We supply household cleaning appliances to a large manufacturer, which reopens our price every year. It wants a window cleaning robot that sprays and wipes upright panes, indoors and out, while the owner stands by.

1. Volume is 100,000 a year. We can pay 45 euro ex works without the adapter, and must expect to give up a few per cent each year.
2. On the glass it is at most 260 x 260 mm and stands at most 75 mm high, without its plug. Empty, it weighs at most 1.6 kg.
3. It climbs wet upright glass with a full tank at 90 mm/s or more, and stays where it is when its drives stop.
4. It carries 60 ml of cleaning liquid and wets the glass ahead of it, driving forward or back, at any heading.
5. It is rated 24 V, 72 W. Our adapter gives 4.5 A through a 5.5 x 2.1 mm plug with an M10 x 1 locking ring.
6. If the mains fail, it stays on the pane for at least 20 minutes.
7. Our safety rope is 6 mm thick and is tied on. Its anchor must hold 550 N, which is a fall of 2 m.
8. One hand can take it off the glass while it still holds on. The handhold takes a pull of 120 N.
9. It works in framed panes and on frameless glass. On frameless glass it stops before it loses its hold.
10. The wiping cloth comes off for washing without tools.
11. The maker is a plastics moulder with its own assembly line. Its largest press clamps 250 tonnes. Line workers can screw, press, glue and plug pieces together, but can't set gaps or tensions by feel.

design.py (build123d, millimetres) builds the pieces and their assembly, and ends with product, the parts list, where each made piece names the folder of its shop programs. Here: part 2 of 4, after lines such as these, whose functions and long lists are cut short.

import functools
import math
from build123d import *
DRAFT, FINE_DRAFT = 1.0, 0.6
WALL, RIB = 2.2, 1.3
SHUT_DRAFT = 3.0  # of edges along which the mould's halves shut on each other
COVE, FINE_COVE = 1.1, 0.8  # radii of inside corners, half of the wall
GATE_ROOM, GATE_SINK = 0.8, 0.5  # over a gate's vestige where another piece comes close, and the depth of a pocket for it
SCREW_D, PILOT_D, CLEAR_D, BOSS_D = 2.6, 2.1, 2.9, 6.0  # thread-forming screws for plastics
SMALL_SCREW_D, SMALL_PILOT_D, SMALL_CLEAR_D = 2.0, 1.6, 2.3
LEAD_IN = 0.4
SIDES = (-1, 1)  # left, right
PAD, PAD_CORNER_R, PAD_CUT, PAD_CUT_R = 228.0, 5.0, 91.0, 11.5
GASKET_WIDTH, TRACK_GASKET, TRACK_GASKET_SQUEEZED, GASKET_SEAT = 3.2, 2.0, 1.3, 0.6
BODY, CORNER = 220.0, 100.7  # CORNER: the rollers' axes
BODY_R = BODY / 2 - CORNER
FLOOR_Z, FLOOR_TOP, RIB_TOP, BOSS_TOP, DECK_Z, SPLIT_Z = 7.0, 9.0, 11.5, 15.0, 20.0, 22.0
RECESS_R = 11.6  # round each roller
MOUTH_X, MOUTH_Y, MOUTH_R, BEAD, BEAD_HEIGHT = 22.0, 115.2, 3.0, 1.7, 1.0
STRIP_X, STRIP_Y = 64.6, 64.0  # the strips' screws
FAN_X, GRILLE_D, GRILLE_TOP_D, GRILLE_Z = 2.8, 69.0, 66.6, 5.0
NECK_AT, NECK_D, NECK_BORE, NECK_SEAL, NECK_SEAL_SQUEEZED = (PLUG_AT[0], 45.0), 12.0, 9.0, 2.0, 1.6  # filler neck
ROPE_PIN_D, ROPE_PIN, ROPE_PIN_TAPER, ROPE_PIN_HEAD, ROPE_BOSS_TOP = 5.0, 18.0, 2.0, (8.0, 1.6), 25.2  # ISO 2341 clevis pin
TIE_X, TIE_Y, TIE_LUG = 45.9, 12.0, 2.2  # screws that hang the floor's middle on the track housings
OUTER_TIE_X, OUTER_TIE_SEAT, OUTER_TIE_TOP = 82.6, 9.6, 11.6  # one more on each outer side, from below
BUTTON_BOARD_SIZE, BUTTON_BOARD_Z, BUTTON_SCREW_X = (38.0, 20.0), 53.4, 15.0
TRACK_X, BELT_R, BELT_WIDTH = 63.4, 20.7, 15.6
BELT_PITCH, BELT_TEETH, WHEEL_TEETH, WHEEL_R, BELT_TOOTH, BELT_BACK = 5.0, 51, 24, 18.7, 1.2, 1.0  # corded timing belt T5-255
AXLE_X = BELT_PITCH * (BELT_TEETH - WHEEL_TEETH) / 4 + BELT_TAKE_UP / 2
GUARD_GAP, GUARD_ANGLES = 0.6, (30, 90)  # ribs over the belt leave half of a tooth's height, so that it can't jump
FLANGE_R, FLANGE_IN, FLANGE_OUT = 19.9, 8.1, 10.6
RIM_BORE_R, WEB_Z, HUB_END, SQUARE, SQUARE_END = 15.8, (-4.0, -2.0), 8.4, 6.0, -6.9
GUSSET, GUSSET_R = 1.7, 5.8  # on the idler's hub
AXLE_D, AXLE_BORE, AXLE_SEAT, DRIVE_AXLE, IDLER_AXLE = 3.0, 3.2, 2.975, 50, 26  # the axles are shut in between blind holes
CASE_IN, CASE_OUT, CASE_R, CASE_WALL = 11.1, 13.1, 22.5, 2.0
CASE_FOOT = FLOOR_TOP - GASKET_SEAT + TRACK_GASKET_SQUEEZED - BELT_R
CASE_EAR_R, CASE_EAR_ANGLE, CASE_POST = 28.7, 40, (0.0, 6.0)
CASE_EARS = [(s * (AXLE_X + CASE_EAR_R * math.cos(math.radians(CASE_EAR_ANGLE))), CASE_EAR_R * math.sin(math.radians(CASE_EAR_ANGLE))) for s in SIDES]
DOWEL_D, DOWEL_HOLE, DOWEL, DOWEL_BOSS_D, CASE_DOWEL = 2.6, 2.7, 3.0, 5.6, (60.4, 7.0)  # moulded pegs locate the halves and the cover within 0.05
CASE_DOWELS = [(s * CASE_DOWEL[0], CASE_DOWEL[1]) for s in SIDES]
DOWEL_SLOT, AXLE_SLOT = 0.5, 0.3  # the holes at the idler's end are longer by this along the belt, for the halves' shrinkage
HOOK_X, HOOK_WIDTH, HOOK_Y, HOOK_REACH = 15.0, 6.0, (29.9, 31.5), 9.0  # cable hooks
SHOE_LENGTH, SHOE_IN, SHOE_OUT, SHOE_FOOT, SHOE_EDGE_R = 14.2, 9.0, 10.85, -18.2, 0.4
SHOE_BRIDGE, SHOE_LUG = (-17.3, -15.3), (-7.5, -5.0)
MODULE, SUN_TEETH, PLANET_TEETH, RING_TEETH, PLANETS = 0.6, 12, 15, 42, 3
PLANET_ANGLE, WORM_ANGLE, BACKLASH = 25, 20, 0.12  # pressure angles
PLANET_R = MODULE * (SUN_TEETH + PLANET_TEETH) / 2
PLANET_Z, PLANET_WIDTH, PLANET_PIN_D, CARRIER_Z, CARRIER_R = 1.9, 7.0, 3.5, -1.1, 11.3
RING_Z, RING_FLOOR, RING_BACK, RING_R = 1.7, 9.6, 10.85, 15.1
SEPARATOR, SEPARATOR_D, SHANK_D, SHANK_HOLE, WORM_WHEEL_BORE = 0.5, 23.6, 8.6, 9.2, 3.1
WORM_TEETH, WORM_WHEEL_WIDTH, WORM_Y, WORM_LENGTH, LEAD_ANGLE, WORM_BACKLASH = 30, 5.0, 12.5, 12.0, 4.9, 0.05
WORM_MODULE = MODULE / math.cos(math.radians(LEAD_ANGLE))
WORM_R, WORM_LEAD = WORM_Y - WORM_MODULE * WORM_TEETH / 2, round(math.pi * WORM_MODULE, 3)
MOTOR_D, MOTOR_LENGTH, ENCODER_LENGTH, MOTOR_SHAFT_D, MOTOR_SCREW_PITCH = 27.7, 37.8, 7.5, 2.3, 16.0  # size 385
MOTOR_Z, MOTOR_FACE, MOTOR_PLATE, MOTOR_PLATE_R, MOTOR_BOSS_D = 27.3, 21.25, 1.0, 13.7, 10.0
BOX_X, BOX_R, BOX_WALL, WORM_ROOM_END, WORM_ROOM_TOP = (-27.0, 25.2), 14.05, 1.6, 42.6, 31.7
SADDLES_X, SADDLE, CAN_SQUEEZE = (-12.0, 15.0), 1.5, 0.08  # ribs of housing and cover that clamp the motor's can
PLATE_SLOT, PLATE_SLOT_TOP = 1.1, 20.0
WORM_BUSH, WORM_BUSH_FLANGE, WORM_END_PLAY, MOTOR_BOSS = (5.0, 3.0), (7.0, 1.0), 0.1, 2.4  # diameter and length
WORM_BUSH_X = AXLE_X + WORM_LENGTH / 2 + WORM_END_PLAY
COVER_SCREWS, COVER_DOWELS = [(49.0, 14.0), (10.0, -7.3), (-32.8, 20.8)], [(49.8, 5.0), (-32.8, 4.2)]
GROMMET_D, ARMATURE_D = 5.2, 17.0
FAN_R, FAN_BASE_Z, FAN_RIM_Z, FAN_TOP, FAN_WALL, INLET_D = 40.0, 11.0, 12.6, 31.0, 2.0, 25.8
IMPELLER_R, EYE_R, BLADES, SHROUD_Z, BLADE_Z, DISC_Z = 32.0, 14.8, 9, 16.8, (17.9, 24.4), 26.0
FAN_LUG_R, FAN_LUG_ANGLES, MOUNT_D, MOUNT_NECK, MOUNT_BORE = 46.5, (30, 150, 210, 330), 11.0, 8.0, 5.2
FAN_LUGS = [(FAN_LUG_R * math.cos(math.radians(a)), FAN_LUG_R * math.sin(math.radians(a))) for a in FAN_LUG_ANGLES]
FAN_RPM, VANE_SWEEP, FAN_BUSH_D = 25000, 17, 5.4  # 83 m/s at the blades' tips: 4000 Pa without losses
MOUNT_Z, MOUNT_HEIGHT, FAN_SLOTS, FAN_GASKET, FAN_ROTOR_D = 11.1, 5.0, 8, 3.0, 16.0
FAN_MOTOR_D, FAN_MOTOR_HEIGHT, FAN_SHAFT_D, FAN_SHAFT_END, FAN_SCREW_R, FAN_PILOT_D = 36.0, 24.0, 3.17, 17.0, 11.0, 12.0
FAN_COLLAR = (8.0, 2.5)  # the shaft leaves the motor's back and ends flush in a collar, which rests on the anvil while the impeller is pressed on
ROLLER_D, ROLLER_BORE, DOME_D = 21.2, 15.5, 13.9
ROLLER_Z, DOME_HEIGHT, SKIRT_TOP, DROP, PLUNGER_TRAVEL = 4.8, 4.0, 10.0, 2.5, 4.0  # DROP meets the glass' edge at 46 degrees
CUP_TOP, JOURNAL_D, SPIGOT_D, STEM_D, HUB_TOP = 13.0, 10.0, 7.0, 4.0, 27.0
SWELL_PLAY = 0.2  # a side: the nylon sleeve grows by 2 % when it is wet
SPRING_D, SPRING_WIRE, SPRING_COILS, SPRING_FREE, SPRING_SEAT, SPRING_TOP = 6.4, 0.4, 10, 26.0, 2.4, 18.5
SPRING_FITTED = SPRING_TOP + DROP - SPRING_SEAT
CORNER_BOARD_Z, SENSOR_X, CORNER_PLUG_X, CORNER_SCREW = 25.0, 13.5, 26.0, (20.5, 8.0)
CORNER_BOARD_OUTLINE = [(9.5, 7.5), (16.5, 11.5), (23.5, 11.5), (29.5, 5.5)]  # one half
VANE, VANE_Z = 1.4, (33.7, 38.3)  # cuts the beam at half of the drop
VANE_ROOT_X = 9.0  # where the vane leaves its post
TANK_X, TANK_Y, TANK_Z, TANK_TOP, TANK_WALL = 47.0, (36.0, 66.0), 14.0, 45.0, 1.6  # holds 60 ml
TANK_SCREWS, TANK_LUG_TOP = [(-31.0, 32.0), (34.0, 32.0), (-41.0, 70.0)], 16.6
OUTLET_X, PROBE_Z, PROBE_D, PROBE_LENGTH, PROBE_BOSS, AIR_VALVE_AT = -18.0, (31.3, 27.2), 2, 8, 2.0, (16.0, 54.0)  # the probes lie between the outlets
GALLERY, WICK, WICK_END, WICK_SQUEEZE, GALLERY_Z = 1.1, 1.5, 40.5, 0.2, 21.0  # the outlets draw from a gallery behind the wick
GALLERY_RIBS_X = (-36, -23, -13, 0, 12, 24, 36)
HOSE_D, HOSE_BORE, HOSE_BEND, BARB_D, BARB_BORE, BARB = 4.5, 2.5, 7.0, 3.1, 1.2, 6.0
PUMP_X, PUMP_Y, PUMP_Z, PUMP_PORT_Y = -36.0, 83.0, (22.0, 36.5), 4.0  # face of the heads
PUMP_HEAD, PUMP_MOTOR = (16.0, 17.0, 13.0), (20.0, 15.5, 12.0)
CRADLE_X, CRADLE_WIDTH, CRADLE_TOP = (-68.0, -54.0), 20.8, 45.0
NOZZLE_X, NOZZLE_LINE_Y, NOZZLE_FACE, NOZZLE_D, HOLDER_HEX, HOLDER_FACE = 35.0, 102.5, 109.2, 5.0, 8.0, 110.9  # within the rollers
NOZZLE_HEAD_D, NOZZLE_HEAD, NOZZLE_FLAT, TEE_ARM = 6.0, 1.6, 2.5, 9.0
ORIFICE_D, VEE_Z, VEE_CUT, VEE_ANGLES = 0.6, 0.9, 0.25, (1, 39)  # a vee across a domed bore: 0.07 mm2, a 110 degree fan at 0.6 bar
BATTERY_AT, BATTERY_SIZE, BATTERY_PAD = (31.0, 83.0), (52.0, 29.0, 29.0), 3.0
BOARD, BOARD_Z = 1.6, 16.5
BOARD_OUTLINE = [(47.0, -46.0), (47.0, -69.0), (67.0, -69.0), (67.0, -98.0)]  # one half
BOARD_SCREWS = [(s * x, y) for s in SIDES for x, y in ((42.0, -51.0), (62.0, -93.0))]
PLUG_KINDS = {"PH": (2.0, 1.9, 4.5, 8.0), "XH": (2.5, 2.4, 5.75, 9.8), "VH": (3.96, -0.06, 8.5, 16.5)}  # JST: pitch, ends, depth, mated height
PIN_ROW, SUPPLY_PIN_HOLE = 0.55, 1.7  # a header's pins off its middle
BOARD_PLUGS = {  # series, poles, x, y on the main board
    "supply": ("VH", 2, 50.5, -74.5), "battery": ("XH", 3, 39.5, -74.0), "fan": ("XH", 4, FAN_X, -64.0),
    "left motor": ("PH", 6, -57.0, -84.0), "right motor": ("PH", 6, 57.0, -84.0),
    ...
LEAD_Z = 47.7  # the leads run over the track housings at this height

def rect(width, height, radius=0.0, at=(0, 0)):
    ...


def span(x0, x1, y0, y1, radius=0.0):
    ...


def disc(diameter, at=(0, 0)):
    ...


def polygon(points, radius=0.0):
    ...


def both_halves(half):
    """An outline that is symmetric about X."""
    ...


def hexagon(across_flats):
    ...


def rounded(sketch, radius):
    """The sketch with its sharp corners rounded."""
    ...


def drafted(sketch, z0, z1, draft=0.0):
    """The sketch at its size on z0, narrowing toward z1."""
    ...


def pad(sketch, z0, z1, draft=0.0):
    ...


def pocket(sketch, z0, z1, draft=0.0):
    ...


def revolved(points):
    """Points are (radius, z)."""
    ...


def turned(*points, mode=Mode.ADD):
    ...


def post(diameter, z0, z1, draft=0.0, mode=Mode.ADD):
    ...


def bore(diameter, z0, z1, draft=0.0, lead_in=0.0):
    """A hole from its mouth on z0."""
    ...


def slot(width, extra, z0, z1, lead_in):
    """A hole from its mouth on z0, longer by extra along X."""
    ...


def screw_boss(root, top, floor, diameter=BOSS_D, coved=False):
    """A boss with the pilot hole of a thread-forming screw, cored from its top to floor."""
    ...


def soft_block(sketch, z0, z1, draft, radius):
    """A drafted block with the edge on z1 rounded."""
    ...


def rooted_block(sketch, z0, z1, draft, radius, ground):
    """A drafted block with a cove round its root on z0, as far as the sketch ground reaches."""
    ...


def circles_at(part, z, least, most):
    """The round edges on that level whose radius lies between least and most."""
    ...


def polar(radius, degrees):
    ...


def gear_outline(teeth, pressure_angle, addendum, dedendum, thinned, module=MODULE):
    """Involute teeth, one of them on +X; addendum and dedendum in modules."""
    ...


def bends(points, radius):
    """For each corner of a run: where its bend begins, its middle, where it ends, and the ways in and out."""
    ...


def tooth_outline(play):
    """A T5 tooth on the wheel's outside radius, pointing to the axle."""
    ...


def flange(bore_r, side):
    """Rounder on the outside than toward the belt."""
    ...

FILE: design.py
def wheel_rim():
    """Flange, toothed rim and web, which drive wheel and idler share"""
    groove = tooth_outline(0.15)
    teeth = disc(2 * WHEEL_R) - [Rot(0, 0, 360 * k / WHEEL_TEETH) * groove for k in range(WHEEL_TEETH)]
    pad(teeth, FLANGE_IN, -FLANGE_IN, FINE_DRAFT)
    add(flange(RIM_BORE_R, 1))
    bore(2 * RIM_BORE_R + 0.3, FLANGE_OUT, WEB_Z[1], FINE_DRAFT)
    turned((0, -FLANGE_IN), (RIM_BORE_R + 0.3, -FLANGE_IN), (RIM_BORE_R, 0.3 - FLANGE_IN), (RIM_BORE_R, 3 - FLANGE_IN), (RIM_BORE_R - 0.2, WEB_Z[0]), (0, WEB_Z[0]), mode=Mode.SUBTRACT)


def web_coves(wheel):
    """Where rim and hub meet the web."""
    fillet([e for z in WEB_Z for e in circles_at(wheel, z, AXLE_D, RIM_BORE_R + 0.5)], COVE)


def make_drive_wheel():
    with BuildPart() as p:
        wheel_rim()
        turned((0, WEB_Z[0]), (5.8, WEB_Z[0]), (5.7, -HUB_END), (0, -HUB_END))
        web_coves(p)
        pocket(rect(SQUARE - 0.08, SQUARE - 0.08, 0.6), WEB_Z[1], SQUARE_END, FINE_DRAFT)  # pressed on the carrier: the two run as one, on both sides of the belt's middle
        pocket(rect(SQUARE + 0.9, SQUARE + 0.9, 1), WEB_Z[1], WEB_Z[1] - 0.6, 40)
        bore(AXLE_BORE, -HUB_END, SQUARE_END, lead_in=LEAD_IN)
    return p.part


def make_idler():
    with BuildPart() as p:
        wheel_rim()
        post(7.4, WEB_Z[0], -HUB_END, FINE_DRAFT)
        post(7.4, WEB_Z[1], HUB_END, FINE_DRAFT)
        web_coves(p)
        with PolarLocations(0, 3):  # gussets; one takes the gate, outside the housing's boss
            pad(span(AXLE_D, GUSSET_R, -GUSSET / 2, GUSSET / 2), WEB_Z[0], -HUB_END, FINE_DRAFT)
        bore(AXLE_BORE, -HUB_END, HUB_END, lead_in=LEAD_IN)
    return p.part


def make_wheel_cover():
    """A wheel's inboard flange; its spigot centres it in the rim, where it is welded."""
    fit = RIM_BORE_R - 0.05
    with BuildPart() as p:
        add(flange(6.5, -1))
        turned((fit - 1.5, -FLANGE_IN), (fit, -FLANGE_IN), (fit, 2.4 - FLANGE_IN), (fit - LEAD_IN, 2.8 - FLANGE_IN), (fit - 1.4, 2.8 - FLANGE_IN))
    return p.part


def make_belt_shoe():
    """Backs the belt between the wheels; its cheeks guide it."""
    (low, high), (lug_low, lug_high) = SHOE_BRIDGE, SHOE_LUG
    half = [(SHOE_IN, low), (SHOE_IN, SHOE_FOOT), (SHOE_OUT, SHOE_FOOT), (SHOE_OUT, lug_low), (CASE_IN + 0.9, lug_low), (CASE_IN + 0.9, lug_high), (SHOE_IN, lug_high), (SHOE_IN, high)]
    section = polygon([*half, *((-x, y) for x, y in reversed(half))])
    with BuildPart() as p:
        pad(section, 0, SHOE_LENGTH / 2, FINE_DRAFT)
        fillet([e for e in p.edges() if e.center().Y < SHOE_FOOT + 0.2 and e.center().Z > 0.1], SHOE_EDGE_R)
        mirror(about=Plane.XY)
    return p.part


def case_outline(radius, foot):
    """A track housing seen from the side."""
    with BuildSketch() as s:
        SlotCenterToCenter(2 * AXLE_X, 2 * radius)
        add(span(-AXLE_X - radius, AXLE_X + radius, 0, -2 * radius))
        add(span(-PAD, PAD, foot, -PAD), mode=Mode.SUBTRACT)
    return s.sketch


def case_room(side):
    """The trough's inside, and on through its open foot, where the mould's halves shut along its edges."""
    return soft_block(case_outline(CASE_R, 1 - 2 * CASE_R), 0, side * CASE_IN, SHUT_DRAFT, COVE)


def case_half(side):
    """The trough that both housing halves share, from their split on z = 0"""
    pad(case_outline(CASE_R + CASE_WALL, CASE_FOOT), 0, side * CASE_OUT, FINE_DRAFT)
    for end in SIDES:  # a tongue that enters the chassis' mouth, and a sole on the gasket
        pad(span(end * (AXLE_X + CASE_R - 1), end * (MOUTH_Y / 2 - 0.1), CASE_FOOT + 1, FLOOR_Z - BEAD_HEIGHT / 2 - BELT_R), 0, side * (MOUTH_X / 2 - MOUTH_R), FINE_DRAFT)
        pad(span(end * (AXLE_X + CASE_R + 1), end * (MOUTH_Y / 2 + GASKET_WIDTH - 0.4), CASE_FOOT, CASE_FOOT + 1.8), 0, side * CASE_OUT, FINE_DRAFT)
    add(case_room(side), mode=Mode.SUBTRACT)
    for end in SIDES:  # the belt's guard ribs
        for angle in GUARD_ANGLES:
            pad(Pos(end * AXLE_X, 0) * Rot(0, 0, 90 - end * (90 - angle)) * span(BELT_R + GUARD_GAP - 0.1, CASE_R + 0.8, -0.8, 0.8), side * CASE_IN, 0, FINE_DRAFT)
    pocket(span(-SHOE_LENGTH / 2 - 0.1, SHOE_LENGTH / 2 + 0.1, SHOE_LUG[0] - 0.1, SHOE_LUG[1] + 0.1), side * CASE_IN, side * (CASE_IN + 1))


def axle_boss(side):
    post(7, side * CASE_IN, side * (HUB_END + 0.2))
    post(7, side * CASE_OUT, side * (CASE_OUT + 1.2), 20)


def ear_webs(width):
    return [Pos(x, y) * Rot(0, 0, 90 - math.copysign(90 - CASE_EAR_ANGLE, x)) * span(CASE_R + 1 - CASE_EAR_R, 0, -width / 2, width / 2) for x, y in CASE_EARS]


def dowel_lugs():
    return Sketch() + [disc(DOWEL_BOSS_D, (x, y)) + span(x - math.copysign(3.8, x), x, y - 1.5, y + 1.5) for x, y in CASE_DOWELS]


def dowel(z0, way):
    r, end = DOWEL_D / 2, z0 + way * DOWEL
    turned((0, z0), (r, z0), (r, end - way * LEAD_IN), (r - LEAD_IN, end), (0, end))


def make_inner_housing():
    """The inboard half of either track's housing"""
    with BuildPart() as p:
        case_half(-1)
        with GridLocations(2 * AXLE_X, 0, 2, 1):
            axle_boss(-1)
            bore(AXLE_SEAT, -HUB_END - 0.2, -CASE_OUT, lead_in=LEAD_IN)
        for web in ear_webs(BOSS_D):
            pad(web, 0, -2)
        with Locations(*CASE_EARS):
            post(BOSS_D, 0, -2)
        with Locations(CASE_POST):
            post(9, -CASE_IN, 0, FINE_DRAFT)
            bore(5.9, -CASE_OUT, -2, FINE_DRAFT)
        with Locations(*CASE_EARS, CASE_POST):
            bore(CLEAR_D, 0, -2)
        pad(dowel_lugs(), 0, -2)
        with Locations(*CASE_DOWELS):
            dowel(0, 1)
        with GridLocations(2 * TIE_Y, 0, 2, 1):  # forked lugs that carry the chassis' floor
            seat, screw_z = BOSS_TOP - BELT_R, TIE_X - TRACK_X
            pad(span(-3.7, 3.7, seat, seat + TIE_LUG), -CASE_OUT, screw_z - 2.5, FINE_DRAFT)
            pocket(span(-CLEAR_D / 2, CLEAR_D / 2, seat - 1, seat + TIE_LUG + 1), screw_z - 2.5, screw_z + CLEAR_D / 2, FINE_DRAFT)
        with GridLocations(2 * HOOK_X, 0, 2, 1):  # hooks over the leads
            pad(span(-HOOK_WIDTH / 2, HOOK_WIDTH / 2, CASE_R + 1, HOOK_Y[1]), -CASE_OUT, -CASE_IN)
            pad(span(-HOOK_WIDTH / 2, HOOK_WIDTH / 2, *HOOK_Y), -CASE_IN, HOOK_REACH, FINE_DRAFT)
    return p.part


def motor_room(wall=0.0):
    return span(BOX_X[0] - wall, BOX_X[1] + wall, WORM_Y - BOX_R - wall, WORM_Y + BOX_R + wall)


def worm_room(wall=0.0):
    wheel = disc(WORM_MODULE * WORM_TEETH + 2 * MODULE + 0.6 + 2 * wall, (AXLE_X, 0)) - span(0, PAD, CASE_FOOT, -PAD)
    return wheel + span(BOX_X[1] - 3, WORM_ROOM_END + wall, 1, WORM_Y + 5 + wall)


def cover_webs(width):
    """From each of the cover's screws to the nearest wall of the gear box."""
    (ax, ay), (bx, by), (cx, cy) = COVER_SCREWS
    return [span(WORM_ROOM_END + 0.8, ax, ay - width / 2, ay + width / 2), span(bx - width / 2, bx + width / 2, by, WORM_Y - BOX_R - 0.8), span(cx, BOX_X[0] - 0.8, cy - width / 2, cy + width / 2)]


def dowel_webs(width):
    """From each of the cover's dowels to the nearest wall of the gear box."""
    (ax, ay), (bx, by) = COVER_DOWELS
    return [span(WORM_ROOM_END + 0.8, ax, ay - width / 2, ay + width / 2), span(bx, BOX_X[0] - 0.8, by - width / 2, by + width / 2)]


def saddle(x):
    return span(x - SADDLE / 2, x + SADDLE / 2, WORM_Y - BOX_R - 0.5, WORM_Y + BOX_R + 0.5)


def along_worm():
    return Locations(Location((0, WORM_Y, MOTOR_Z), (0, 90, 0)))


def bush_seat(root):
    """Housing and cover each take half of the worm's bush, and the thrust on its flange."""
    face = WORM_BUSH_X + WORM_BUSH_FLANGE[1]
    pad(span(face - abs(MOTOR_Z - root) * math.tan(math.radians(FINE_DRAFT)), WORM_ROOM_END + 0.8, WORM_Y - 4, WORM_Y + 5.6), root, MOTOR_Z, FINE_DRAFT)
    with along_worm():
        bore(WORM_BUSH_FLANGE[0] + 0.2, face - 0.5, face)
        bore(WORM_BUSH[0], face, WORM_BUSH_X + WORM_BUSH[1] + 0.1)


def lead_notch():
    with Locations(Location((BOX_X[0], WORM_Y, MOTOR_Z), (0, -90, 0))):
        bore(GROMMET_D, -1, BOX_WALL + 1)


@functools.cache
def make_right_outer_housing():
    """The outboard half, with the ring gear inside and the gear box outside"""
    with BuildPart() as p:
        case_half(1)
        gear_box = lambda wall: rounded(motor_room(wall) + worm_room(wall), COVE)
        pad(gear_box(BOX_WALL + 0.15), CASE_IN, MOTOR_Z, FINE_DRAFT)
        add(rooted_block(gear_box(BOX_WALL + 0.1), CASE_OUT, CASE_OUT + 2, FINE_DRAFT, FINE_COVE, case_outline(CASE_R + CASE_WALL - 0.3, CASE_FOOT + 0.3)))
        add(soft_block(gear_box(0), MOTOR_Z, CASE_OUT, FINE_DRAFT, FINE_COVE), mode=Mode.SUBTRACT)
        for x in SADDLES_X:
            pad(saddle(x), CASE_OUT, MOTOR_Z, FINE_DRAFT)
        for side in SIDES:  # slot for the motor plate
            pad(saddle(MOTOR_FACE + MOTOR_PLATE / 2 + side * (PLATE_SLOT + SADDLE) / 2), CASE_OUT, PLATE_SLOT_TOP, FINE_DRAFT)
        with along_worm():
            bore(MOTOR_D, SADDLES_X[0] - SADDLE, BOX_X[1] - 1)
        bush_seat(CASE_OUT)
        lead_notch()
        for web in (*cover_webs(RIB), *dowel_webs(RIB)):
            pad(web, CASE_OUT, MOTOR_Z, FINE_DRAFT)
        with Locations(*COVER_DOWELS):
            post(DOWEL_BOSS_D, CASE_OUT, MOTOR_Z, FINE_DRAFT)
            bore(DOWEL_HOLE, MOTOR_Z, MOTOR_Z - DOWEL, lead_in=0.3)
            bore(DOWEL_HOLE, MOTOR_Z - DOWEL, CASE_OUT + 2, FINE_DRAFT)
        with Locations(*COVER_SCREWS):
            screw_boss(CASE_OUT, MOTOR_Z, CASE_OUT + 2)
        with Locations((AXLE_X, 0)):  # ring gear
            post(2 * RING_R, RING_BACK, RING_Z, FINE_DRAFT)
            pad(disc(2 * RING_R) - span(-PAD, PAD, CASE_FOOT + 0.1, -PAD), RING_BACK, CASE_IN)
            pocket(gear_outline(RING_TEETH, PLANET_ANGLE, 1.1, 0.85, -BACKLASH / 2), RING_Z, RING_FLOOR)
            bore(SHANK_HOLE, CASE_OUT, RING_FLOOR, lead_in=LEAD_IN)
        with Locations((-AXLE_X, 0)):
            axle_boss(1)
            slot(AXLE_D + 0.05, AXLE_SLOT, HUB_END + 0.2, CASE_OUT, LEAD_IN)  # the belt's pull leans the axle on its near end
        for web in ear_webs(1.6):
            pad(web, 0, 9, FINE_DRAFT)
        with Locations(*CASE_EARS):
            post(BOSS_D, 0, 9, FINE_DRAFT)
            bore(PILOT_D, 0, 7.5, lead_in=LEAD_IN)
        pad(dowel_lugs(), 0, DOWEL + 1.8, FINE_DRAFT)
        with Locations(CASE_DOWELS[1]):  # the peg beside the gears locates the halves; the far one only keeps them from turning
            bore(DOWEL_HOLE, 0, DOWEL + 0.3, lead_in=0.3)
        with Locations(CASE_DOWELS[0]):
            slot(DOWEL_HOLE, DOWEL_SLOT, 0, DOWEL + 0.3, 0.3)
        with Locations(CASE_POST):
            screw_boss(CASE_IN, 0, CASE_IN)
        seat, screw_z = OUTER_TIE_TOP - BELT_R, OUTER_TIE_X - TRACK_X  # cored foot that carries the chassis' floor
        pad(span(-TIE_Y - 2.8, 2.8 - TIE_Y, seat - 0.06, WORM_Y - BOX_R - 1), CASE_OUT, screw_z + 2.8, FINE_DRAFT)
        pocket(span(-TIE_Y - 1.1, 1.1 - TIE_Y, seat + 1.7, WORM_Y - BOX_R - BOX_WALL), CASE_IN, screw_z - 2.8, FINE_DRAFT)
        with Locations(Location((-TIE_Y, seat, screw_z), (-90, 0, 0))):
            bore(PILOT_D, -0.1, 6.6, lead_in=LEAD_IN)
        foot, mid = FLOOR_TOP - BELT_R, STRIP_X - TRACK_X
        for end in SIDES:  # feet for the screws through the bay strips
            pad(span(end * (AXLE_X + CASE_R + 1), end * STRIP_Y, CASE_FOOT + 0.4, foot + 9), 0, 2 * mid)
            with Locations(Location((end * STRIP_Y, foot, mid), (-90, 0, 0))):
                post(BOSS_D, 0, 9.4)
                bore(PILOT_D, 0, 8, lead_in=LEAD_IN)
    return p.part


def make_left_outer_housing():
    with BuildPart() as p:
        add(make_right_outer_housing())
        mirror(about=Plane.YZ, mode=Mode.REPLACE)
    return p.part


def motor_hood(wall):
    with BuildPart() as p:
        with along_worm():
            post(2 * (BOX_R + wall), BOX_X[0] - 5, BOX_X[1] + 5)
        add(drafted(span(BOX_X[0] - wall, BOX_X[1] + wall, -BOX_R, WORM_Y + 2 * BOX_R), MOTOR_Z, MOTOR_Z + 2 * BOX_R, FINE_DRAFT), mode=Mode.INTERSECT)
    return p.part


@functools.cache
def make_right_gear_cover():
    """Clamps the motor and the worm's bush, closes the greased gears, and carries the drive axle's outer end"""
    axle_end = DRIVE_AXLE - CASE_OUT
    with BuildPart() as p:
        add(motor_hood(BOX_WALL))
        pad(worm_room(BOX_WALL), MOTOR_Z, WORM_ROOM_TOP + BOX_WALL, FINE_DRAFT)
        for web in cover_webs(BOSS_D):
            pad(web, MOTOR_Z, MOTOR_Z + 2)
        with Locations(*COVER_SCREWS):
            post(BOSS_D, MOTOR_Z, MOTOR_Z + 2)
            bore(CLEAR_D, MOTOR_Z, MOTOR_Z + 2)
        for web in dowel_webs(DOWEL_BOSS_D):
            pad(web, MOTOR_Z, MOTOR_Z + 2)
        with Locations(*COVER_DOWELS):
            post(DOWEL_BOSS_D, MOTOR_Z, MOTOR_Z + 2)
            dowel(MOTOR_Z, -1)
        add(motor_hood(0), mode=Mode.SUBTRACT)
        pocket(worm_room(), MOTOR_Z, WORM_ROOM_TOP, FINE_DRAFT)
        for x in SADDLES_X:
            revolve(Pos(0, 0, MOTOR_Z) * span(x - SADDLE / 2, x + SADDLE / 2, WORM_Y + (MOTOR_D - CAN_SQUEEZE) / 2, WORM_Y + BOX_R + 0.5), Axis((0, WORM_Y, MOTOR_Z), (1, 0, 0)), 180)
        bush_seat(WORM_ROOM_TOP)
        with Locations((AXLE_X, 0)):
            post(7, WORM_ROOM_TOP + BOX_WALL, axle_end + 1.6, FINE_DRAFT)
            bore(AXLE_D + 0.05, WORM_ROOM_TOP, axle_end + 0.2, lead_in=LEAD_IN)
        lead_notch()
    return p.part


def make_left_gear_cover():
    with BuildPart() as p:
        add(make_right_gear_cover())
        mirror(about=Plane.YZ, mode=Mode.REPLACE)
    return p.part


def make_carrier():
    """Carries the planets; its square drives the wheel"""
    face = RING_Z - 0.3
    with BuildPart() as p:
        turned((0, WEB_Z[1]), (5.5, WEB_Z[1]), (5.5, CARRIER_Z), (CARRIER_R, CARRIER_Z), (CARRIER_R, face), (3, face), (3, PLANET_Z - 0.15), (0, PLANET_Z - 0.15))
        pad(rect(SQUARE, SQUARE, 0.7), WEB_Z[1], SQUARE_END + 0.2, FINE_DRAFT)
        with PolarLocations(PLANET_R, PLANETS):
            r, end = PLANET_PIN_D / 2, PLANET_Z + PLANET_WIDTH
            turned((0, face), (r + 1, face), (r + 1, PLANET_Z - 0.15), (r, PLANET_Z - 0.15), (r, end - LEAD_IN), (r - LEAD_IN, end), (0, end))
        bore(AXLE_BORE, SQUARE_END + 0.2, PLANET_Z, lead_in=0.3)
    return p.part


def make_planet():
    with BuildPart() as p:
        extrude(gear_outline(PLANET_TEETH, PLANET_ANGLE, 0.9, 1.15, BACKLASH / 2), PLANET_WIDTH)
        bore(PLANET_PIN_D + 0.2, 0, PLANET_WIDTH, lead_in=0.3)
    return p.part


def make_separator_plate():
    """Keeps the planets on their pins and off the housing"""
    with BuildPart() as p:
        extrude(disc(SEPARATOR_D) - disc(SHANK_HOLE), SEPARATOR)
    return p.part

def worm_wheel_blank():
    """As moulded: sun, shank, a cored hole and the plain disc that is hobbed; z = 0 in the worm's plane"""
    half, sun_z = WORM_WHEEL_WIDTH / 2, PLANET_Z - MOTOR_Z
    tip, end = WORM_MODULE * WORM_TEETH / 2 + MODULE, WORM_ROOM_TOP - 0.2 - MOTOR_Z
    with BuildPart() as p:
        pad(gear_outline(SUN_TEETH, PLANET_ANGLE, 0.9, 1.15, BACKLASH / 2), sun_z, sun_z + 7.3)
        post(SHANK_D + 0.6, -half, sun_z + 7.3, DRAFT)
        turned((0, -half), (tip, -half), (tip, half - 1.4), (tip - 1.5, half), (6.4, half), (6.2, 0), (3.6, 0), (3.4, end), (0, end))  # chamfered for the worm
        for mouth in (sun_z, end):
            bore(WORM_WHEEL_BORE - 0.2, mouth, (sun_z + end) / 2, DRAFT, 0.4)
        pocket(span(0, 5, -1, 1), end, end - GATE_SINK, 10)  # sinks the gate
    return p.part


def make_worm_wheel():
    """Right-handed helical teeth for the worm, in one with the sun"""
    half, pitch = WORM_WHEEL_WIDTH / 2 + 0.5, WORM_MODULE * WORM_TEETH / 2
    twist = math.degrees(2 * half * math.tan(math.radians(LEAD_ANGLE)) / pitch)
    section = Pos(0, 0, -half) * Rot(0, 0, -twist / 2) * gear_outline(WORM_TEETH, WORM_ANGLE, 1.1, 1.25, WORM_BACKLASH, WORM_MODULE).face()
    with BuildPart() as p:
        add(worm_wheel_blank())
        teeth = Solid.extrude_linear_with_rotation(section, (0, 0, 0), (0, 0, 2 * half), twist)
        add(drafted(disc(2 * pitch + 4), -half, half)[0] - teeth, mode=Mode.SUBTRACT)
        bore(WORM_WHEEL_BORE, PLANET_Z - MOTOR_Z, WORM_ROOM_TOP - MOTOR_Z)
    return p.part


WORM_TIP_R, WORM_ROOT_R = WORM_R + MODULE, WORM_R - 1.25 * MODULE
WORM_GROOVE_ROOT = WORM_LEAD / 2 + WORM_BACKLASH - 2.5 * MODULE * math.tan(math.radians(WORM_ANGLE))
WORM_BORE, KNURL_D = 2.381, 2.43  # reamed 3/32 inch, pressed on the shaft's knurl


def make_worm():
    """One start, right-handed; z = 0 in its middle, where a groove lies on +X"""
    half, over = WORM_LENGTH / 2, WORM_TIP_R + 0.1
    narrow = WORM_GROOVE_ROOT / 2
    wide = narrow + (over - WORM_ROOT_R) * math.tan(math.radians(WORM_ANGLE))
    section = Plane.XZ * polygon([(WORM_ROOT_R, -narrow), (over, -wide), (over, wide), (WORM_ROOT_R, narrow)])
    turn = Solid.sweep(section.face(), Wire([Edge.make_helix(WORM_LEAD, WORM_LEAD, WORM_R)]), is_frenet=True)
    with BuildPart() as p:
        turned((0, -half), (WORM_TIP_R - 0.5, -half), (WORM_TIP_R, 0.5 - half), (WORM_TIP_R, half - 0.5), (WORM_TIP_R - 0.5, half), (0, half))
        for k in range(-4, 4):
            add(Pos(0, 0, k * WORM_LEAD) * turn, mode=Mode.SUBTRACT)
        bore(WORM_BORE, -half, half, lead_in=0.3)
    return p.part


def motor_plate_outline():
    """Square in the housing, round under the cover."""
    r = MOTOR_PLATE_R
    return span(-r, 0, -r, r, 1) + span(-r / 2, 0, -r, r) + disc(2 * r)


def make_motor_plate():
    """Takes the motor's torque and the worm's thrust"""
    with BuildPart() as p:
        extrude(motor_plate_outline(), MOTOR_PLATE)
        bore(MOTOR_BOSS_D + 0.1, 0, MOTOR_PLATE)
        with GridLocations(MOTOR_SCREW_PITCH, 0, 2, 1):
            bore(2.7, 0, MOTOR_PLATE)
    return p.part


def track_gasket_outline(play=0.0):
    rim = 2 * (GASKET_WIDTH + play) + 0.2
    return rect(MOUTH_X + rim, MOUTH_Y + rim, MOUTH_R + play)


def make_track_gasket():
    with BuildPart() as p:
        extrude(track_gasket_outline() - rect(MOUTH_X + 0.2, MOUTH_Y + 0.2, MOUTH_R), TRACK_GASKET)
    return p.part


# ================================================================ fan
def make_fan_base():
    """Inlet plate with its bell mouth"""
    r, spigot = INLET_D / 2, FAN_R - FAN_WALL - 0.1
    with BuildPart() as p:
        turned((r + 2.2, FAN_BASE_Z), (FAN_R, FAN_BASE_Z), (FAN_R, FAN_RIM_Z), (spigot, FAN_RIM_Z), (spigot - 0.1, FAN_RIM_Z + 1.5), (spigot - 1.2, FAN_RIM_Z + 1.5), (spigot - 1.3, FAN_RIM_Z),
               (r + 2.8, FAN_RIM_Z), (r + 1.6, FAN_RIM_Z + 1), (r + 1.4, SHROUD_Z - 1.3), (r, SHROUD_Z - 1.3), (r + 0.1, FAN_RIM_Z + 0.6), (r + 0.7, FAN_BASE_Z + 0.7))
    return p.part


def guide_vane():
    """Leans with the air that leaves the impeller."""
    with BuildSketch() as s:
        with BuildLine() as line:
            ThreePointArc(polar(IMPELLER_R + 1.6, 0), polar(IMPELLER_R + 3.3, 0.55 * VANE_SWEEP), polar(FAN_R - FAN_WALL + 0.5, VANE_SWEEP))
        SlotArc(line.edge(), 1.4)
    return s.sketch


def make_fan_housing():
    """Diffuser and motor carrier"""
    inner, roof = FAN_R - FAN_WALL, FAN_TOP - FAN_WALL
    with BuildPart() as p:
        add(soft_block(disc(2 * FAN_R), FAN_RIM_Z, FAN_TOP, DRAFT, 1.5))
        for angle, at in zip(FAN_LUG_ANGLES, FAN_LUGS):
            pad(disc(MOUNT_D + 2, at) + Rot(0, 0, angle) * span(inner, FAN_LUG_R, -MOUNT_D / 2 - 1, MOUNT_D / 2 + 1), FAN_RIM_Z, FAN_RIM_Z + 2)
        bore(2 * inner, FAN_RIM_Z, roof, DRAFT)
        with PolarLocations(0, FAN_SLOTS):
            pad(guide_vane(), roof, SHROUD_Z, FINE_DRAFT)
            pocket((disc(2 * inner - 2.4) - disc(2 * IMPELLER_R - 6)) & polygon([(0, 0), polar(2 * FAN_R, VANE_SWEEP + 1), polar(2 * FAN_R, 360 / FAN_SLOTS - 3)]), FAN_TOP, roof)
        with Locations(*FAN_LUGS):
            bore(MOUNT_NECK, FAN_RIM_Z, FAN_RIM_Z + 2)
        bore(FAN_PILOT_D + 0.1, FAN_TOP, roof, lead_in=LEAD_IN)
        with PolarLocations(FAN_SCREW_R, 3):
            bore(2.7, FAN_TOP, roof)
    return p.part


def blade_outline(thickness):
    """Curved backward."""
    with BuildSketch() as s:
        with BuildLine() as line:
            ThreePointArc(polar(EYE_R + 2.2, 0), polar(25, -32), polar(IMPELLER_R - 1, -54))
        SlotArc(line.edge(), thickness)
    return s.sketch


def make_impeller_bush():
    """Brass, knurled and grooved outside, reamed 0.02 under the motor's shaft; the knurl isn't drawn"""
    r, i, mid = FAN_BUSH_D / 2, FAN_SHAFT_D / 2 - 0.01, (FAN_SHAFT_END + DISC_Z) / 2
    return revolved([(i, FAN_SHAFT_END), (r, FAN_SHAFT_END), (r, mid - 1), (r - 0.4, mid - 1), (r - 0.4, mid + 1), (r, mid + 1), (r, DISC_Z), (i + 0.3, DISC_Z), (i, DISC_Z - 0.3)])


def make_impeller():
    """Moulded round its bush. The welded rotor is balanced on its motor to G6.3 by trimming the rim on its back"""
    hub = FAN_BUSH_D / 2 + 1.5
    with BuildPart() as p:
        turned((FAN_BUSH_D / 2 - 0.5, FAN_SHAFT_END), (hub, FAN_SHAFT_END), (hub + 0.3, BLADE_Z[1] - 1.6), (hub + 2, BLADE_Z[1]), (IMPELLER_R, BLADE_Z[1]), (IMPELLER_R, DISC_Z + 0.8),
               (IMPELLER_R - 1.2, DISC_Z + 0.8), (IMPELLER_R - 1.4, DISC_Z), (hub + 1.4, DISC_Z), (hub + 1.2, DISC_Z + 0.8), (hub - 1.3, DISC_Z + 0.8), (hub - 1.5, DISC_Z), (hub - 2, DISC_Z))
        blade = rooted_block(blade_outline(1.3), BLADE_Z[1], BLADE_Z[0], FINE_DRAFT, FINE_COVE, disc(2 * IMPELLER_R - 0.2))
        with PolarLocations(0, BLADES):
            add(blade)
        add(make_impeller_bush(), mode=Mode.SUBTRACT)
    return p.part


def make_impeller_shroud():
    """Welded to the blades, which its grooves locate"""
    top = BLADE_Z[0] + 0.4
    with BuildPart() as p:
        turned((EYE_R, FAN_RIM_Z + 1.6), (EYE_R + 1.2, FAN_RIM_Z + 1.6), (EYE_R + 1.3, SHROUD_Z - 0.6), (EYE_R + 1.9, SHROUD_Z), (IMPELLER_R, SHROUD_Z), (IMPELLER_R, top), (EYE_R + 1, top), (EYE_R + 0.1, top - 1.2))
        with PolarLocations(0, BLADES):
            pocket(blade_outline(1.3), top, BLADE_Z[0])
    return p.part


def make_fan_gasket():
    with BuildPart() as p:
        extrude(disc(2 * FAN_R - 3) - disc(GRILLE_TOP_D), FAN_GASKET)
    return p.part


# ================================================================ corner units
def corner_board_outline():
    return polygon(both_halves(CORNER_BOARD_OUTLINE), 1)


def make_corner_bracket():
    """Roofs the roller's recess, and carries sleeve and sensor board."""
    back, diagonal = RECESS_R + 2, Axis((0, 0, 0), (1, 1, 0))
    with BuildSketch() as roof:
        add(span(-back, BODY_R, -back, BODY_R))
        fillet(roof.vertices().sort_by(diagonal)[-1], BODY_R)
        fillet(roof.vertices().sort_by(diagonal)[0], back)
    with BuildPart() as p:
        pad(Rot(0, 0, 135) * roof.sketch + corner_board_outline(), DECK_Z, SPLIT_Z)
        post(11, SPLIT_Z, HUB_TOP, FINE_DRAFT)
        bore(SPIGOT_D, DECK_Z, HUB_TOP, lead_in=LEAD_IN)
        bore(SPIGOT_D + 0.15, HUB_TOP, DECK_Z + 3.2, DRAFT)
        inner, relief = JOURNAL_D / 2 - 0.1, DECK_Z + GATE_ROOM - 0.25  # a groove over the roller's hub, which bears its gate
        turned((inner - 0.3, DECK_Z), (inner + 2.3, DECK_Z), (inner + 2, relief), (inner, relief), mode=Mode.SUBTRACT)
        for side in SIDES:  # guides for the flag
            pad(span(5.2, 9, side * (VANE / 2 + 0.15), side * (VANE / 2 + 1.55)), SPLIT_Z, VANE_Z[0] + 1, FINE_DRAFT)
        with Locations((CORNER_SCREW[0], 0)), GridLocations(0, 2 * CORNER_SCREW[1], 1, 2):
            post(BOSS_D, SPLIT_Z, CORNER_BOARD_Z, FINE_DRAFT)
            bore(CLEAR_D + 0.1, DECK_Z, CORNER_BOARD_Z, FINE_DRAFT)
    return p.part


def make_corner_sleeve():
    """The roller's journal and the plunger's guide; its rim is the dark ring round the dome."""
    cup, stop, fit = ROLLER_BORE / 2 - 0.1, SKIRT_TOP - DROP + PLUNGER_TRAVEL, SPIGOT_D / 2 - 0.03
    room, guide, top = SPRING_D / 2 + 0.35, STEM_D / 2 + SWELL_PLAY, HUB_TOP - GATE_ROOM
    with BuildPart() as p:
        turned((DOME_D / 2 + 0.1, ROLLER_Z), (cup + 0.03, ROLLER_Z), (cup - 0.05, CUP_TOP), (JOURNAL_D / 2, CUP_TOP), (JOURNAL_D / 2 - 0.1, DECK_Z), (fit, DECK_Z),
               (fit, DECK_Z + 3), (fit - 0.1, top - LEAD_IN), (fit - LEAD_IN, top), (guide, top), (guide, SPRING_TOP), (room - 0.1, SPRING_TOP), (room, stop), (DOME_D / 2 + 0.03, stop))
    return p.part


def make_corner_roller():
    outer, inner, journal, top = ROLLER_D / 2, ROLLER_BORE / 2 - 0.05 + SWELL_PLAY, JOURNAL_D / 2 + SWELL_PLAY, DECK_Z - 0.25
    seat = CUP_TOP + 0.15
    with BuildPart() as p:
        turned((inner, ROLLER_Z), (outer, ROLLER_Z), (outer - 0.2, top), (outer - 2, top), (outer - 2.1, seat + 2.4), (journal + 1.6, seat + 2.4), (journal + 1.5, top),
               (journal - 0.1, top), (journal, seat + LEAD_IN), (journal + LEAD_IN, seat), (inner - 0.09, seat))
        fillet(p.faces().sort_by(Axis.Z)[0].outer_wire().edges(), 0.5)
    return p.part


def make_plunger():
    """Feels for the edge of the glass; z = 0 at the dome's tip."""
    r, top = DOME_D / 2, HUB_TOP + DROP
    dome_r = (r * r + DOME_HEIGHT**2) / (2 * DOME_HEIGHT)
    with BuildPart() as p:
        with BuildSketch(Plane.XZ):
            with BuildLine():
                RadiusArc((0, 0), (r, DOME_HEIGHT), -dome_r)
                Polyline((r, DOME_HEIGHT), (r - 0.15, SKIRT_TOP), (r - 1.2, SKIRT_TOP), (r - 1.3, DOME_HEIGHT + 0.5), (SPRING_D / 2 + 0.3, SPRING_SEAT),
                         (STEM_D / 2 + 0.2, SPRING_SEAT), (STEM_D / 2 - 0.08, top - 0.3), (STEM_D / 2 - 0.3, top), (0, top), (0, 0))
            make_face()
        revolve(axis=Axis.Z)
        bore(SMALL_PILOT_D + 0.05, top, top - 5.5, FINE_DRAFT, 0.2)
    return p.part


def under_vane():
    """The room under the vane; the post's edge leans, since the mould's halves shut along it."""
    foot, far = VANE_ROOT_X - (VANE_Z[0] - HUB_TOP) * math.tan(math.radians(SHUT_DRAFT)), 4 * SENSOR_X
    with BuildPart() as p:
        extrude(Plane.XZ * polygon([(foot, HUB_TOP), (far, HUB_TOP), (far, VANE_Z[0]), (VANE_ROOT_X, VANE_Z[0])]), far, both=True)
    return p.part


def make_sensor_flag():
    """Holds the plunger in, and dips into the optical switch when it drops"""
    low, high = VANE_Z
    with BuildPart() as p:
        post(9, HUB_TOP, HUB_TOP + 1.6)
        pad(span(3, VANE_ROOT_X + 0.2, -VANE / 2, VANE / 2), HUB_TOP, high, FINE_DRAFT)
        add(under_vane(), mode=Mode.SUBTRACT)
        pad(span(8, SENSOR_X + 2, 0.08 - VANE / 2, VANE / 2 - 0.08), low, high, FINE_DRAFT)
        bore(SMALL_CLEAR_D, HUB_TOP, HUB_TOP + 1.6)
    return p.part


def make_plunger_spring():
    with BuildPart() as p:
        extrude(disc(SPRING_D) - disc(SPRING_D - 2 * SPRING_WIRE), SPRING_FITTED)
    return p.part


# ================================================================ spray
@functools.cache
def tank_outline(inset=0.0):
    """Between the tracks, hollowed round the fan."""
    with BuildSketch() as s:
        add(span(inset - TANK_X, TANK_X - inset, TANK_Y[0] + inset, TANK_Y[1] - inset, 4.5 - inset))
        add(disc(2 * (FAN_R + 2 + inset), (FAN_X, 0)), mode=Mode.SUBTRACT)
    return s.sketch


def barb(z0, length=BARB):
    """A barbed hose tail from z0 on, without its bore."""
    r, tip = BARB_D / 2, z0 + length
    turned((0, z0), (r, z0), (r - 0.05, tip - 2.4), (r + 0.15, tip - 2.2), (r - 0.3, tip), (0, tip))


OUTLET_PLACES = [Location((OUTLET_X, TANK_Y[1], z), (-90, 0, 0)) for z in PUMP_Z]
PROBE_PLACES = [Location((OUTLET_X, TANK_Y[1], z), (-90, 0, 0)) for z in PROBE_Z]


def make_tank():
    rim, roof = TANK_Z + TANK_WALL, TANK_TOP - TANK_WALL
    root, crest = TANK_WALL - 0.6, TANK_WALL + GALLERY + 0.15
    end_ribs = lambda y: [span(s * (TANK_X - root), s * (TANK_X - crest), y - 0.8, y + 0.8) for s in SIDES]
    with BuildPart() as p:
        pad(tank_outline(), rim, TANK_TOP, FINE_DRAFT)
        add(soft_block(tank_outline(TANK_WALL), rim, roof, FINE_DRAFT, FINE_COVE), mode=Mode.SUBTRACT)
        # ribs keep the wick off the walls and leave a channel along the base; the two at its ends shut the gallery
        for rib in (*(span(x - 0.8, x + 0.8, TANK_Y[1] - root, TANK_Y[1] - crest) for x in GALLERY_RIBS_X), *end_ribs(WICK_END + 11)):
            pad(rib, roof, GALLERY_Z, FINE_DRAFT)
        for rib in end_ribs(WICK_END + 1.2):
            pad(rib, roof, rim + 1.25, FINE_DRAFT)
        with Locations(*OUTLET_PLACES):
            barb(-0.8, BARB + 0.8)
            bore(BARB_BORE, BARB, -TANK_WALL - 1)
        with Locations(PROBE_PLACES[0]):
            pad(span(-2.5, 2.5, -2.5, PROBE_Z[0] - PROBE_Z[1] + 2.5, 1.5), -0.8, PROBE_BOSS, 5)
        with Locations(*PROBE_PLACES):
            bore(PROBE_D + 0.06, PROBE_BOSS, -TANK_WALL - 1, lead_in=0.3)
        with Locations(AIR_VALVE_AT):
            bore(3, TANK_TOP, roof)
    return p.part


def make_wick():
    """Lines three walls of the tank, so that it dips into the water however the robot heads on the pane. Its wet pores pass water
    to the gallery and hold air back"""
    line = lambda inset, radius: span(inset - TANK_X, TANK_X - inset, 0, TANK_Y[1] - inset, radius)
    with BuildPart() as p:
        band = line(TANK_WALL + GALLERY, 2 + WICK) - line(TANK_WALL + GALLERY + WICK, 2) - span(-PAD, PAD, -1, WICK_END)
        pad(band, TANK_Z + TANK_WALL - WICK_SQUEEZE, TANK_TOP - TANK_WALL + WICK_SQUEEZE)
    return p.part


def make_tank_base():
    """Welded under the tank; it has the filler neck and the lugs"""
    rim = TANK_Z + TANK_WALL
    with BuildPart() as p:
        pad(tank_outline(), TANK_Z, rim)
        pad(tank_outline(TANK_WALL + 0.05) - tank_outline(TANK_WALL + 1.05), rim, rim + 1.2)
        with Locations(NECK_AT):
            r, seat = NECK_D / 2, FLOOR_TOP + NECK_SEAL_SQUEEZED
            turned((0, FLOOR_Z), (r, FLOOR_Z), (r + 0.04, seat), (r + NECK_SEAL, seat), (r + NECK_SEAL + 0.05, TANK_Z), (0, TANK_Z))
            bore(NECK_BORE, FLOOR_Z, rim, FINE_DRAFT, 0.3)
        for x, y in TANK_SCREWS:
            wall = min(TANK_Y, key=lambda edge: abs(edge - y))
            pad(disc(BOSS_D + 0.6, (x, y)) + span(x - 3.3, x + 3.3, y, wall - math.copysign(1.2, y - wall)), TANK_Z, rim)
        with Locations(*TANK_SCREWS):
            post(BOSS_D - 0.6, rim, TANK_LUG_TOP)
            bore(CLEAR_D, TANK_Z, TANK_LUG_TOP)
    return p.part


def pump_motor_section(play=0.0):
    return disc(PUMP_MOTOR[1] + play) & rect(2 * PUMP_MOTOR[1], PUMP_MOTOR[2] + play)


def make_pump_cradle():
    """Grips both pumps by their motors; X along the robot's Y, Y its Z"""
    with BuildPart() as p:
        with BuildSketch():
            add(span(-CRADLE_WIDTH / 2, CRADLE_WIDTH / 2, RIB_TOP, CRADLE_TOP, 1.5))
            with Locations(*((0, z) for z in PUMP_Z)):
                add(pump_motor_section(-0.3), mode=Mode.SUBTRACT)
        extrude(amount=CRADLE_X[1] - CRADLE_X[0])
    return p.part


def nozzle_head(play=0.0):
    """The flat faces the glass."""
    return disc(NOZZLE_HEAD_D + 2 * play) - span(-NOZZLE_HEAD_D, NOZZLE_HEAD_D, -NOZZLE_FLAT - play, -NOZZLE_HEAD_D)


def make_nozzle_holder():
    """An elbow: the hose tail along X, the nozzle's socket along Z. The head's pocket keys it; the slot is for pliers"""
    seat, face, wall_out = NOZZLE_FACE - NOZZLE_LINE_Y, HOLDER_FACE - NOZZLE_LINE_Y, BODY / 2 - NOZZLE_LINE_Y
    wall_in = wall_out - WALL - 0.35
    with BuildPart() as p:
        turned((0, -2.2), (2.2, -2.2), (3.7, 0.6), (3.7, wall_in - 1.2), (5.4, wall_in - 1.2), (5.4, wall_in), (0, wall_in))
        pad(hexagon(HOLDER_HEX), wall_in, wall_out + 0.05)
        post(10.8, wall_out + 0.05, face)
        with Locations(Rot(0, 90, 0)):
            barb(1, TEE_ARM + 1)
            bore(BARB_BORE, TEE_ARM + 2, 0, FINE_DRAFT)
        pocket(nozzle_head(0.1) + rect(NOZZLE_HEAD_D + 2 * GATE_SINK + 0.1, 1.6), face, seat)  # with room for the nozzle's gate
        pocket(rect(12, 3), face, wall_out + 0.05)
        bore(NOZZLE_D, seat, seat - 5.2)
        bore(2, seat - 5.2, -0.8)
    return p.part


def make_mirrored_nozzle_holder():
    with BuildPart() as p:
        add(make_nozzle_holder())
        mirror(about=Plane.XZ, mode=Mode.REPLACE)
    return p.part


def nozzle_vee():
    """Its unequal flanks lean the fan 19 degrees to -Y, toward the glass."""
    far, near = ((NOZZLE_HEAD - VEE_Z) * math.tan(math.radians(a)) for a in VEE_ANGLES)
    with BuildPart() as p:
        extrude(Plane.YZ * polygon([(0, VEE_Z), (far, NOZZLE_HEAD), (-near, NOZZLE_HEAD)]), NOZZLE_HEAD_D / 2 + 0.5, both=True)
    return p.part


def make_nozzle():
    """Flat-fan nozzle; z = 0 on its seat"""
    fit, r = NOZZLE_D / 2 + 0.04, ORIFICE_D / 2
    dome = VEE_Z + VEE_CUT - r
    with BuildPart() as p:
        turned((0, -5), (1.3, -5), (1.3, -3), (fit - 0.3, -3), (fit, -2.7), (fit, 0), (0, 0))
        pad(nozzle_head(), 0, NOZZLE_HEAD)
        turned((0, -5), (0.55, -5), (0.5, dome - 0.6), (r, dome), (0, dome), mode=Mode.SUBTRACT)
        with Locations((0, 0, dome)):
            Sphere(r, mode=Mode.SUBTRACT)
        add(nozzle_vee(), mode=Mode.SUBTRACT)
    return p.part


def hose(points):
    """Silicone hose through the corners of its run."""
    edges, last = [], Vector(points[0])
    for begin, middle, end, _, _ in bends(points, HOSE_BEND):
        edges += [Edge.make_line(last, begin), Edge.make_three_point_arc(begin, middle, end)]
        last = end
    path = Wire([*edges, Edge.make_line(last, points[-1])])
    with BuildPart() as p:
        sweep(Plane(points[0], z_dir=Vector(points[1]) - Vector(points[0])) * (disc(HOSE_D) - disc(HOSE_BORE)), path)
    return p.part


HOSE_GAP = 0.5  # a hose ends this far from the root of its tail


def make_suction_hose():
    return hose([(OUTLET_X, TANK_Y[1] + HOSE_GAP, 0), (OUTLET_X, PUMP_Y - PUMP_PORT_Y, 0), (PUMP_X + HOSE_GAP, PUMP_Y - PUMP_PORT_Y, 0)])


def make_rear_hose():
    y, z = PUMP_Y + PUMP_PORT_Y, PUMP_Z[0]
    return hose([(PUMP_X + HOSE_GAP, y, z), (0, y, z), (0, NOZZLE_LINE_Y - 3.5, z)])


def make_front_hose():
    """Over the tank and the left track"""
    y, z, x = PUMP_Y + PUMP_PORT_Y, PUMP_Z[1], 8 - TRACK_X
    return hose([(PUMP_X + HOSE_GAP, y, z), (-6, y, z), (-6, 70, LEAD_Z), (x, 42, LEAD_Z), (x, -42, LEAD_Z), (0, -NOZZLE_LINE_Y, LEAD_Z), (0, -NOZZLE_LINE_Y, SPLIT_Z + 3.5)])


def make_nozzle_hose():
    return hose([(3.5, 0, 0), (NOZZLE_X - 5.5, 0, 0)])


# ================================================================ boards, as bare laminate
def board_outline():
    return polygon([*BOARD_OUTLINE, *((-x, y) for x, y in reversed(BOARD_OUTLINE))], 1.5)


def bare_board(outline, holes):
    with BuildPart() as p:
        extrude(outline, BOARD)
        with Locations(*holes):
            bore(CLEAR_D, 0, BOARD)
    return p.part


CORNER_BOARD_HOLES = [(CORNER_SCREW[0], s * CORNER_SCREW[1]) for s in SIDES]
BUTTON_BOARD_HOLES = [(s * BUTTON_SCREW_X, 0) for s in SIDES]


def button_board_outline():
    return rect(*BUTTON_BOARD_SIZE, 5)


def make_main_board():
    """Of the parts' holes only the supply header's are drawn"""
    series, poles, x, y = BOARD_PLUGS["supply"]
    with BuildPart() as p:
        add(bare_board(board_outline(), BOARD_SCREWS))
        with Locations((x, y + PIN_ROW)), GridLocations(PLUG_KINDS[series][0], 0, poles, 1):
            bore(SUPPLY_PIN_HOLE, 0, BOARD)
    return p.part


def make_corner_board():
    return bare_board(corner_board_outline(), CORNER_BOARD_HOLES)


def make_button_board():
    return bare_board(button_board_outline(), BUTTON_BOARD_HOLES)


def make_battery_pad():
    with BuildPart() as p:
        extrude(rect(BATTERY_SIZE[0] - 12, BATTERY_SIZE[1] - 9, 2), BATTERY_PAD)
    return p.part


# ================================================================ bought parts
def cross_recess(head_d, top):
    for turn in (0, 90):
        with Locations(Rot(0, 0, turn)):
            pocket(rect(0.5 * head_d, 0.12 * head_d), top, top - 0.2 * head_d, 5)


def make_screw(d, length, head_d=None, pointed=True):
    """Pan head with a cross recess; z = 0 under the head."""
    r, head, top = d / 2, (head_d or 1.9 * d) / 2, 0.83 * d
    tip = [(0.2 * r, -length), (r, 0.8 * d - length)] if pointed else [(0.76 * r, -length), (r, 0.12 * d - length)]
    with BuildPart() as p:
        with BuildSketch(Plane.XZ):
            with BuildLine():
                Polyline((0.6 * d, top), (0, top), (0, -length), *tip, (r, 0), (head, 0), (head, 0.4 * d))
                SagittaArc((head, 0.4 * d), (0.6 * d, top), -0.06 * d)
            make_face()
        revolve(axis=Axis.Z)
        cross_recess(1.9 * d, top)
    return p.part


def make_rope_pin():
    """ISO 2341 clevis pin; z = 0 under the head."""
    r, (head, top) = ROPE_PIN_D / 2, ROPE_PIN_HEAD
    return revolved([(0, -ROPE_PIN), (r - 0.7, -ROPE_PIN), (r, ROPE_PIN_TAPER - ROPE_PIN), (r, 0), (head / 2, 0), (head / 2, top - 0.4), (head / 2 - 0.4, top), (0, top)])


def make_pin(d, length):
    """ISO 2338."""
    r, end = d / 2, d / 10
    return revolved([(0, 0), (r - end, 0), (r, end), (r, length - end), (r - end, length), (0, length)])


def make_o_ring(inside, cord):
    with BuildPart() as p:
        Torus((inside + cord) / 2, cord / 2)
    return p.part


def make_grommet(outside, neck, inside, groove, lip):
    """z = 0 on the near side of the groove."""
    r, n, i = outside / 2, neck / 2, inside / 2
    return revolved([(i, -lip), (r, -lip), (r, 0), (n, 0), (n, groove), (r, groove), (r, groove + lip), (i, groove + lip)])


def make_track_motor():
    """Can, bearing boss and encoder; z = 0 on the front face."""
    r, rear = MOTOR_D / 2, -MOTOR_LENGTH
    with BuildPart() as p:
        turned((0, rear - ENCODER_LENGTH), (11, rear - ENCODER_LENGTH), (11, rear - 3.6), (r - 0.8, rear - 3.6), (r - 0.8, rear), (r, rear), (r, -0.8), (r - 0.8, 0),
               (MOTOR_BOSS_D / 2, 0), (MOTOR_BOSS_D / 2, MOTOR_BOSS), (0, MOTOR_BOSS))
        bore(MOTOR_SHAFT_D + 0.06, MOTOR_BOSS, rear + 2)
        bore(ARMATURE_D + 0.8, -6, rear + 5)
        with GridLocations(MOTOR_SCREW_PITCH, 0, 2, 1):
            bore(2.5, 0, -5)
    return p.part


def make_track_motor_shaft():
    """Its knurl is drawn at the crests' diameter"""
    r, knurl, end = MOTOR_SHAFT_D / 2, AXLE_X - MOTOR_FACE, WORM_BUSH_X + WORM_BUSH[1] - 0.2 - MOTOR_FACE
    rear, armature = -MOTOR_LENGTH, ARMATURE_D / 2
    return revolved([(0, rear + 2.1), (r, rear + 2.1), (r, rear + 5.2), (3, rear + 5.2), (3, rear + 10), (armature, rear + 10), (armature, -6.2), (r, -6.2),
                     (r, knurl - 5), (KNURL_D / 2, knurl - 5), (KNURL_D / 2, knurl + 5), (r, knurl + 5), (r, end - 0.3), (r - 0.3, end), (0, end)])


def make_worm_bush():
    """Carries the shaft beyond the worm; z = 0 on the flange's thrust face"""
    (d, length), (flange_d, flange_length), i = WORM_BUSH, WORM_BUSH_FLANGE, MOTOR_SHAFT_D / 2 + 0.02
    return revolved([(i + 0.2, 0), (flange_d / 2, 0), (flange_d / 2, flange_length), (d / 2, flange_length), (d / 2, length), (i, length), (i, 0.2)])


def make_thrust_ring():
    """Leads the worm's thrust to the motor's can, past its end washers"""
    with BuildPart() as p:
        extrude(disc(WORM_BUSH[0]) - disc(KNURL_D + 0.07), AXLE_X - WORM_LENGTH / 2 - WORM_END_PLAY - MOTOR_FACE - MOTOR_BOSS)
    return p.part


def make_fan_motor():
    """z = 0 on the mounting face, the shaft below it."""
    r, top = FAN_MOTOR_D / 2, FAN_MOTOR_HEIGHT
    with BuildPart() as p:
        turned((0, -2), (FAN_PILOT_D / 2, -2), (FAN_PILOT_D / 2, 0), (r, 0), (r, top - 3), (r - 1, top - 2), (6, top - 2), (6, top), (0, top))
        bore(FAN_SHAFT_D + 0.06, -2, top)
        bore(FAN_ROTOR_D + 0.8, 2, top - 5)
        with PolarLocations(FAN_SCREW_R, 3):
            bore(2.5, 0, 6)
    return p.part


def make_fan_motor_shaft():
    r, end, rotor, top = FAN_SHAFT_D / 2, FAN_SHAFT_END - FAN_TOP, FAN_ROTOR_D / 2, FAN_MOTOR_HEIGHT
    collar, tail = FAN_COLLAR[0] / 2, top + FAN_COLLAR[1]
    return revolved([(0, end), (r - 0.3, end), (r, end + 0.3), (r, 2.2), (rotor, 2.2), (rotor, top - 5.2), (r, top - 5.2),
                     (r, top + 0.2), (collar, top + 0.2), (collar, tail - 0.3), (collar - 0.3, tail), (0, tail)])


def make_pump():
    """z = 0 on the head's face, the tails above it; the chamber joins them."""
    head, width, height = PUMP_HEAD
    with BuildPart() as p:
        pad(rect(width, height, 2), 0, -head)
        pad(pump_motor_section(), -head, -head - PUMP_MOTOR[0])
        with GridLocations(2 * PUMP_PORT_Y, 0, 2, 1):
            barb(0)
            bore(BARB_BORE, BARB, -3)
        pocket(rect(2 * PUMP_PORT_Y + 3, 5, 2), -2, -4)
    return p.part


def make_tee():
    """The run along X, the branch along Z."""
    arms = (Rot(0, 90, 0), Rot(0, -90, 0), Rot(0, 0, 0))
    with BuildPart() as p:
        Box(6, 4.4, 6)
        with Locations(*arms):
            barb(TEE_ARM - BARB)
        with Locations(*arms):
            bore(BARB_BORE + 0.2, TEE_ARM, -0.4)
    return p.part
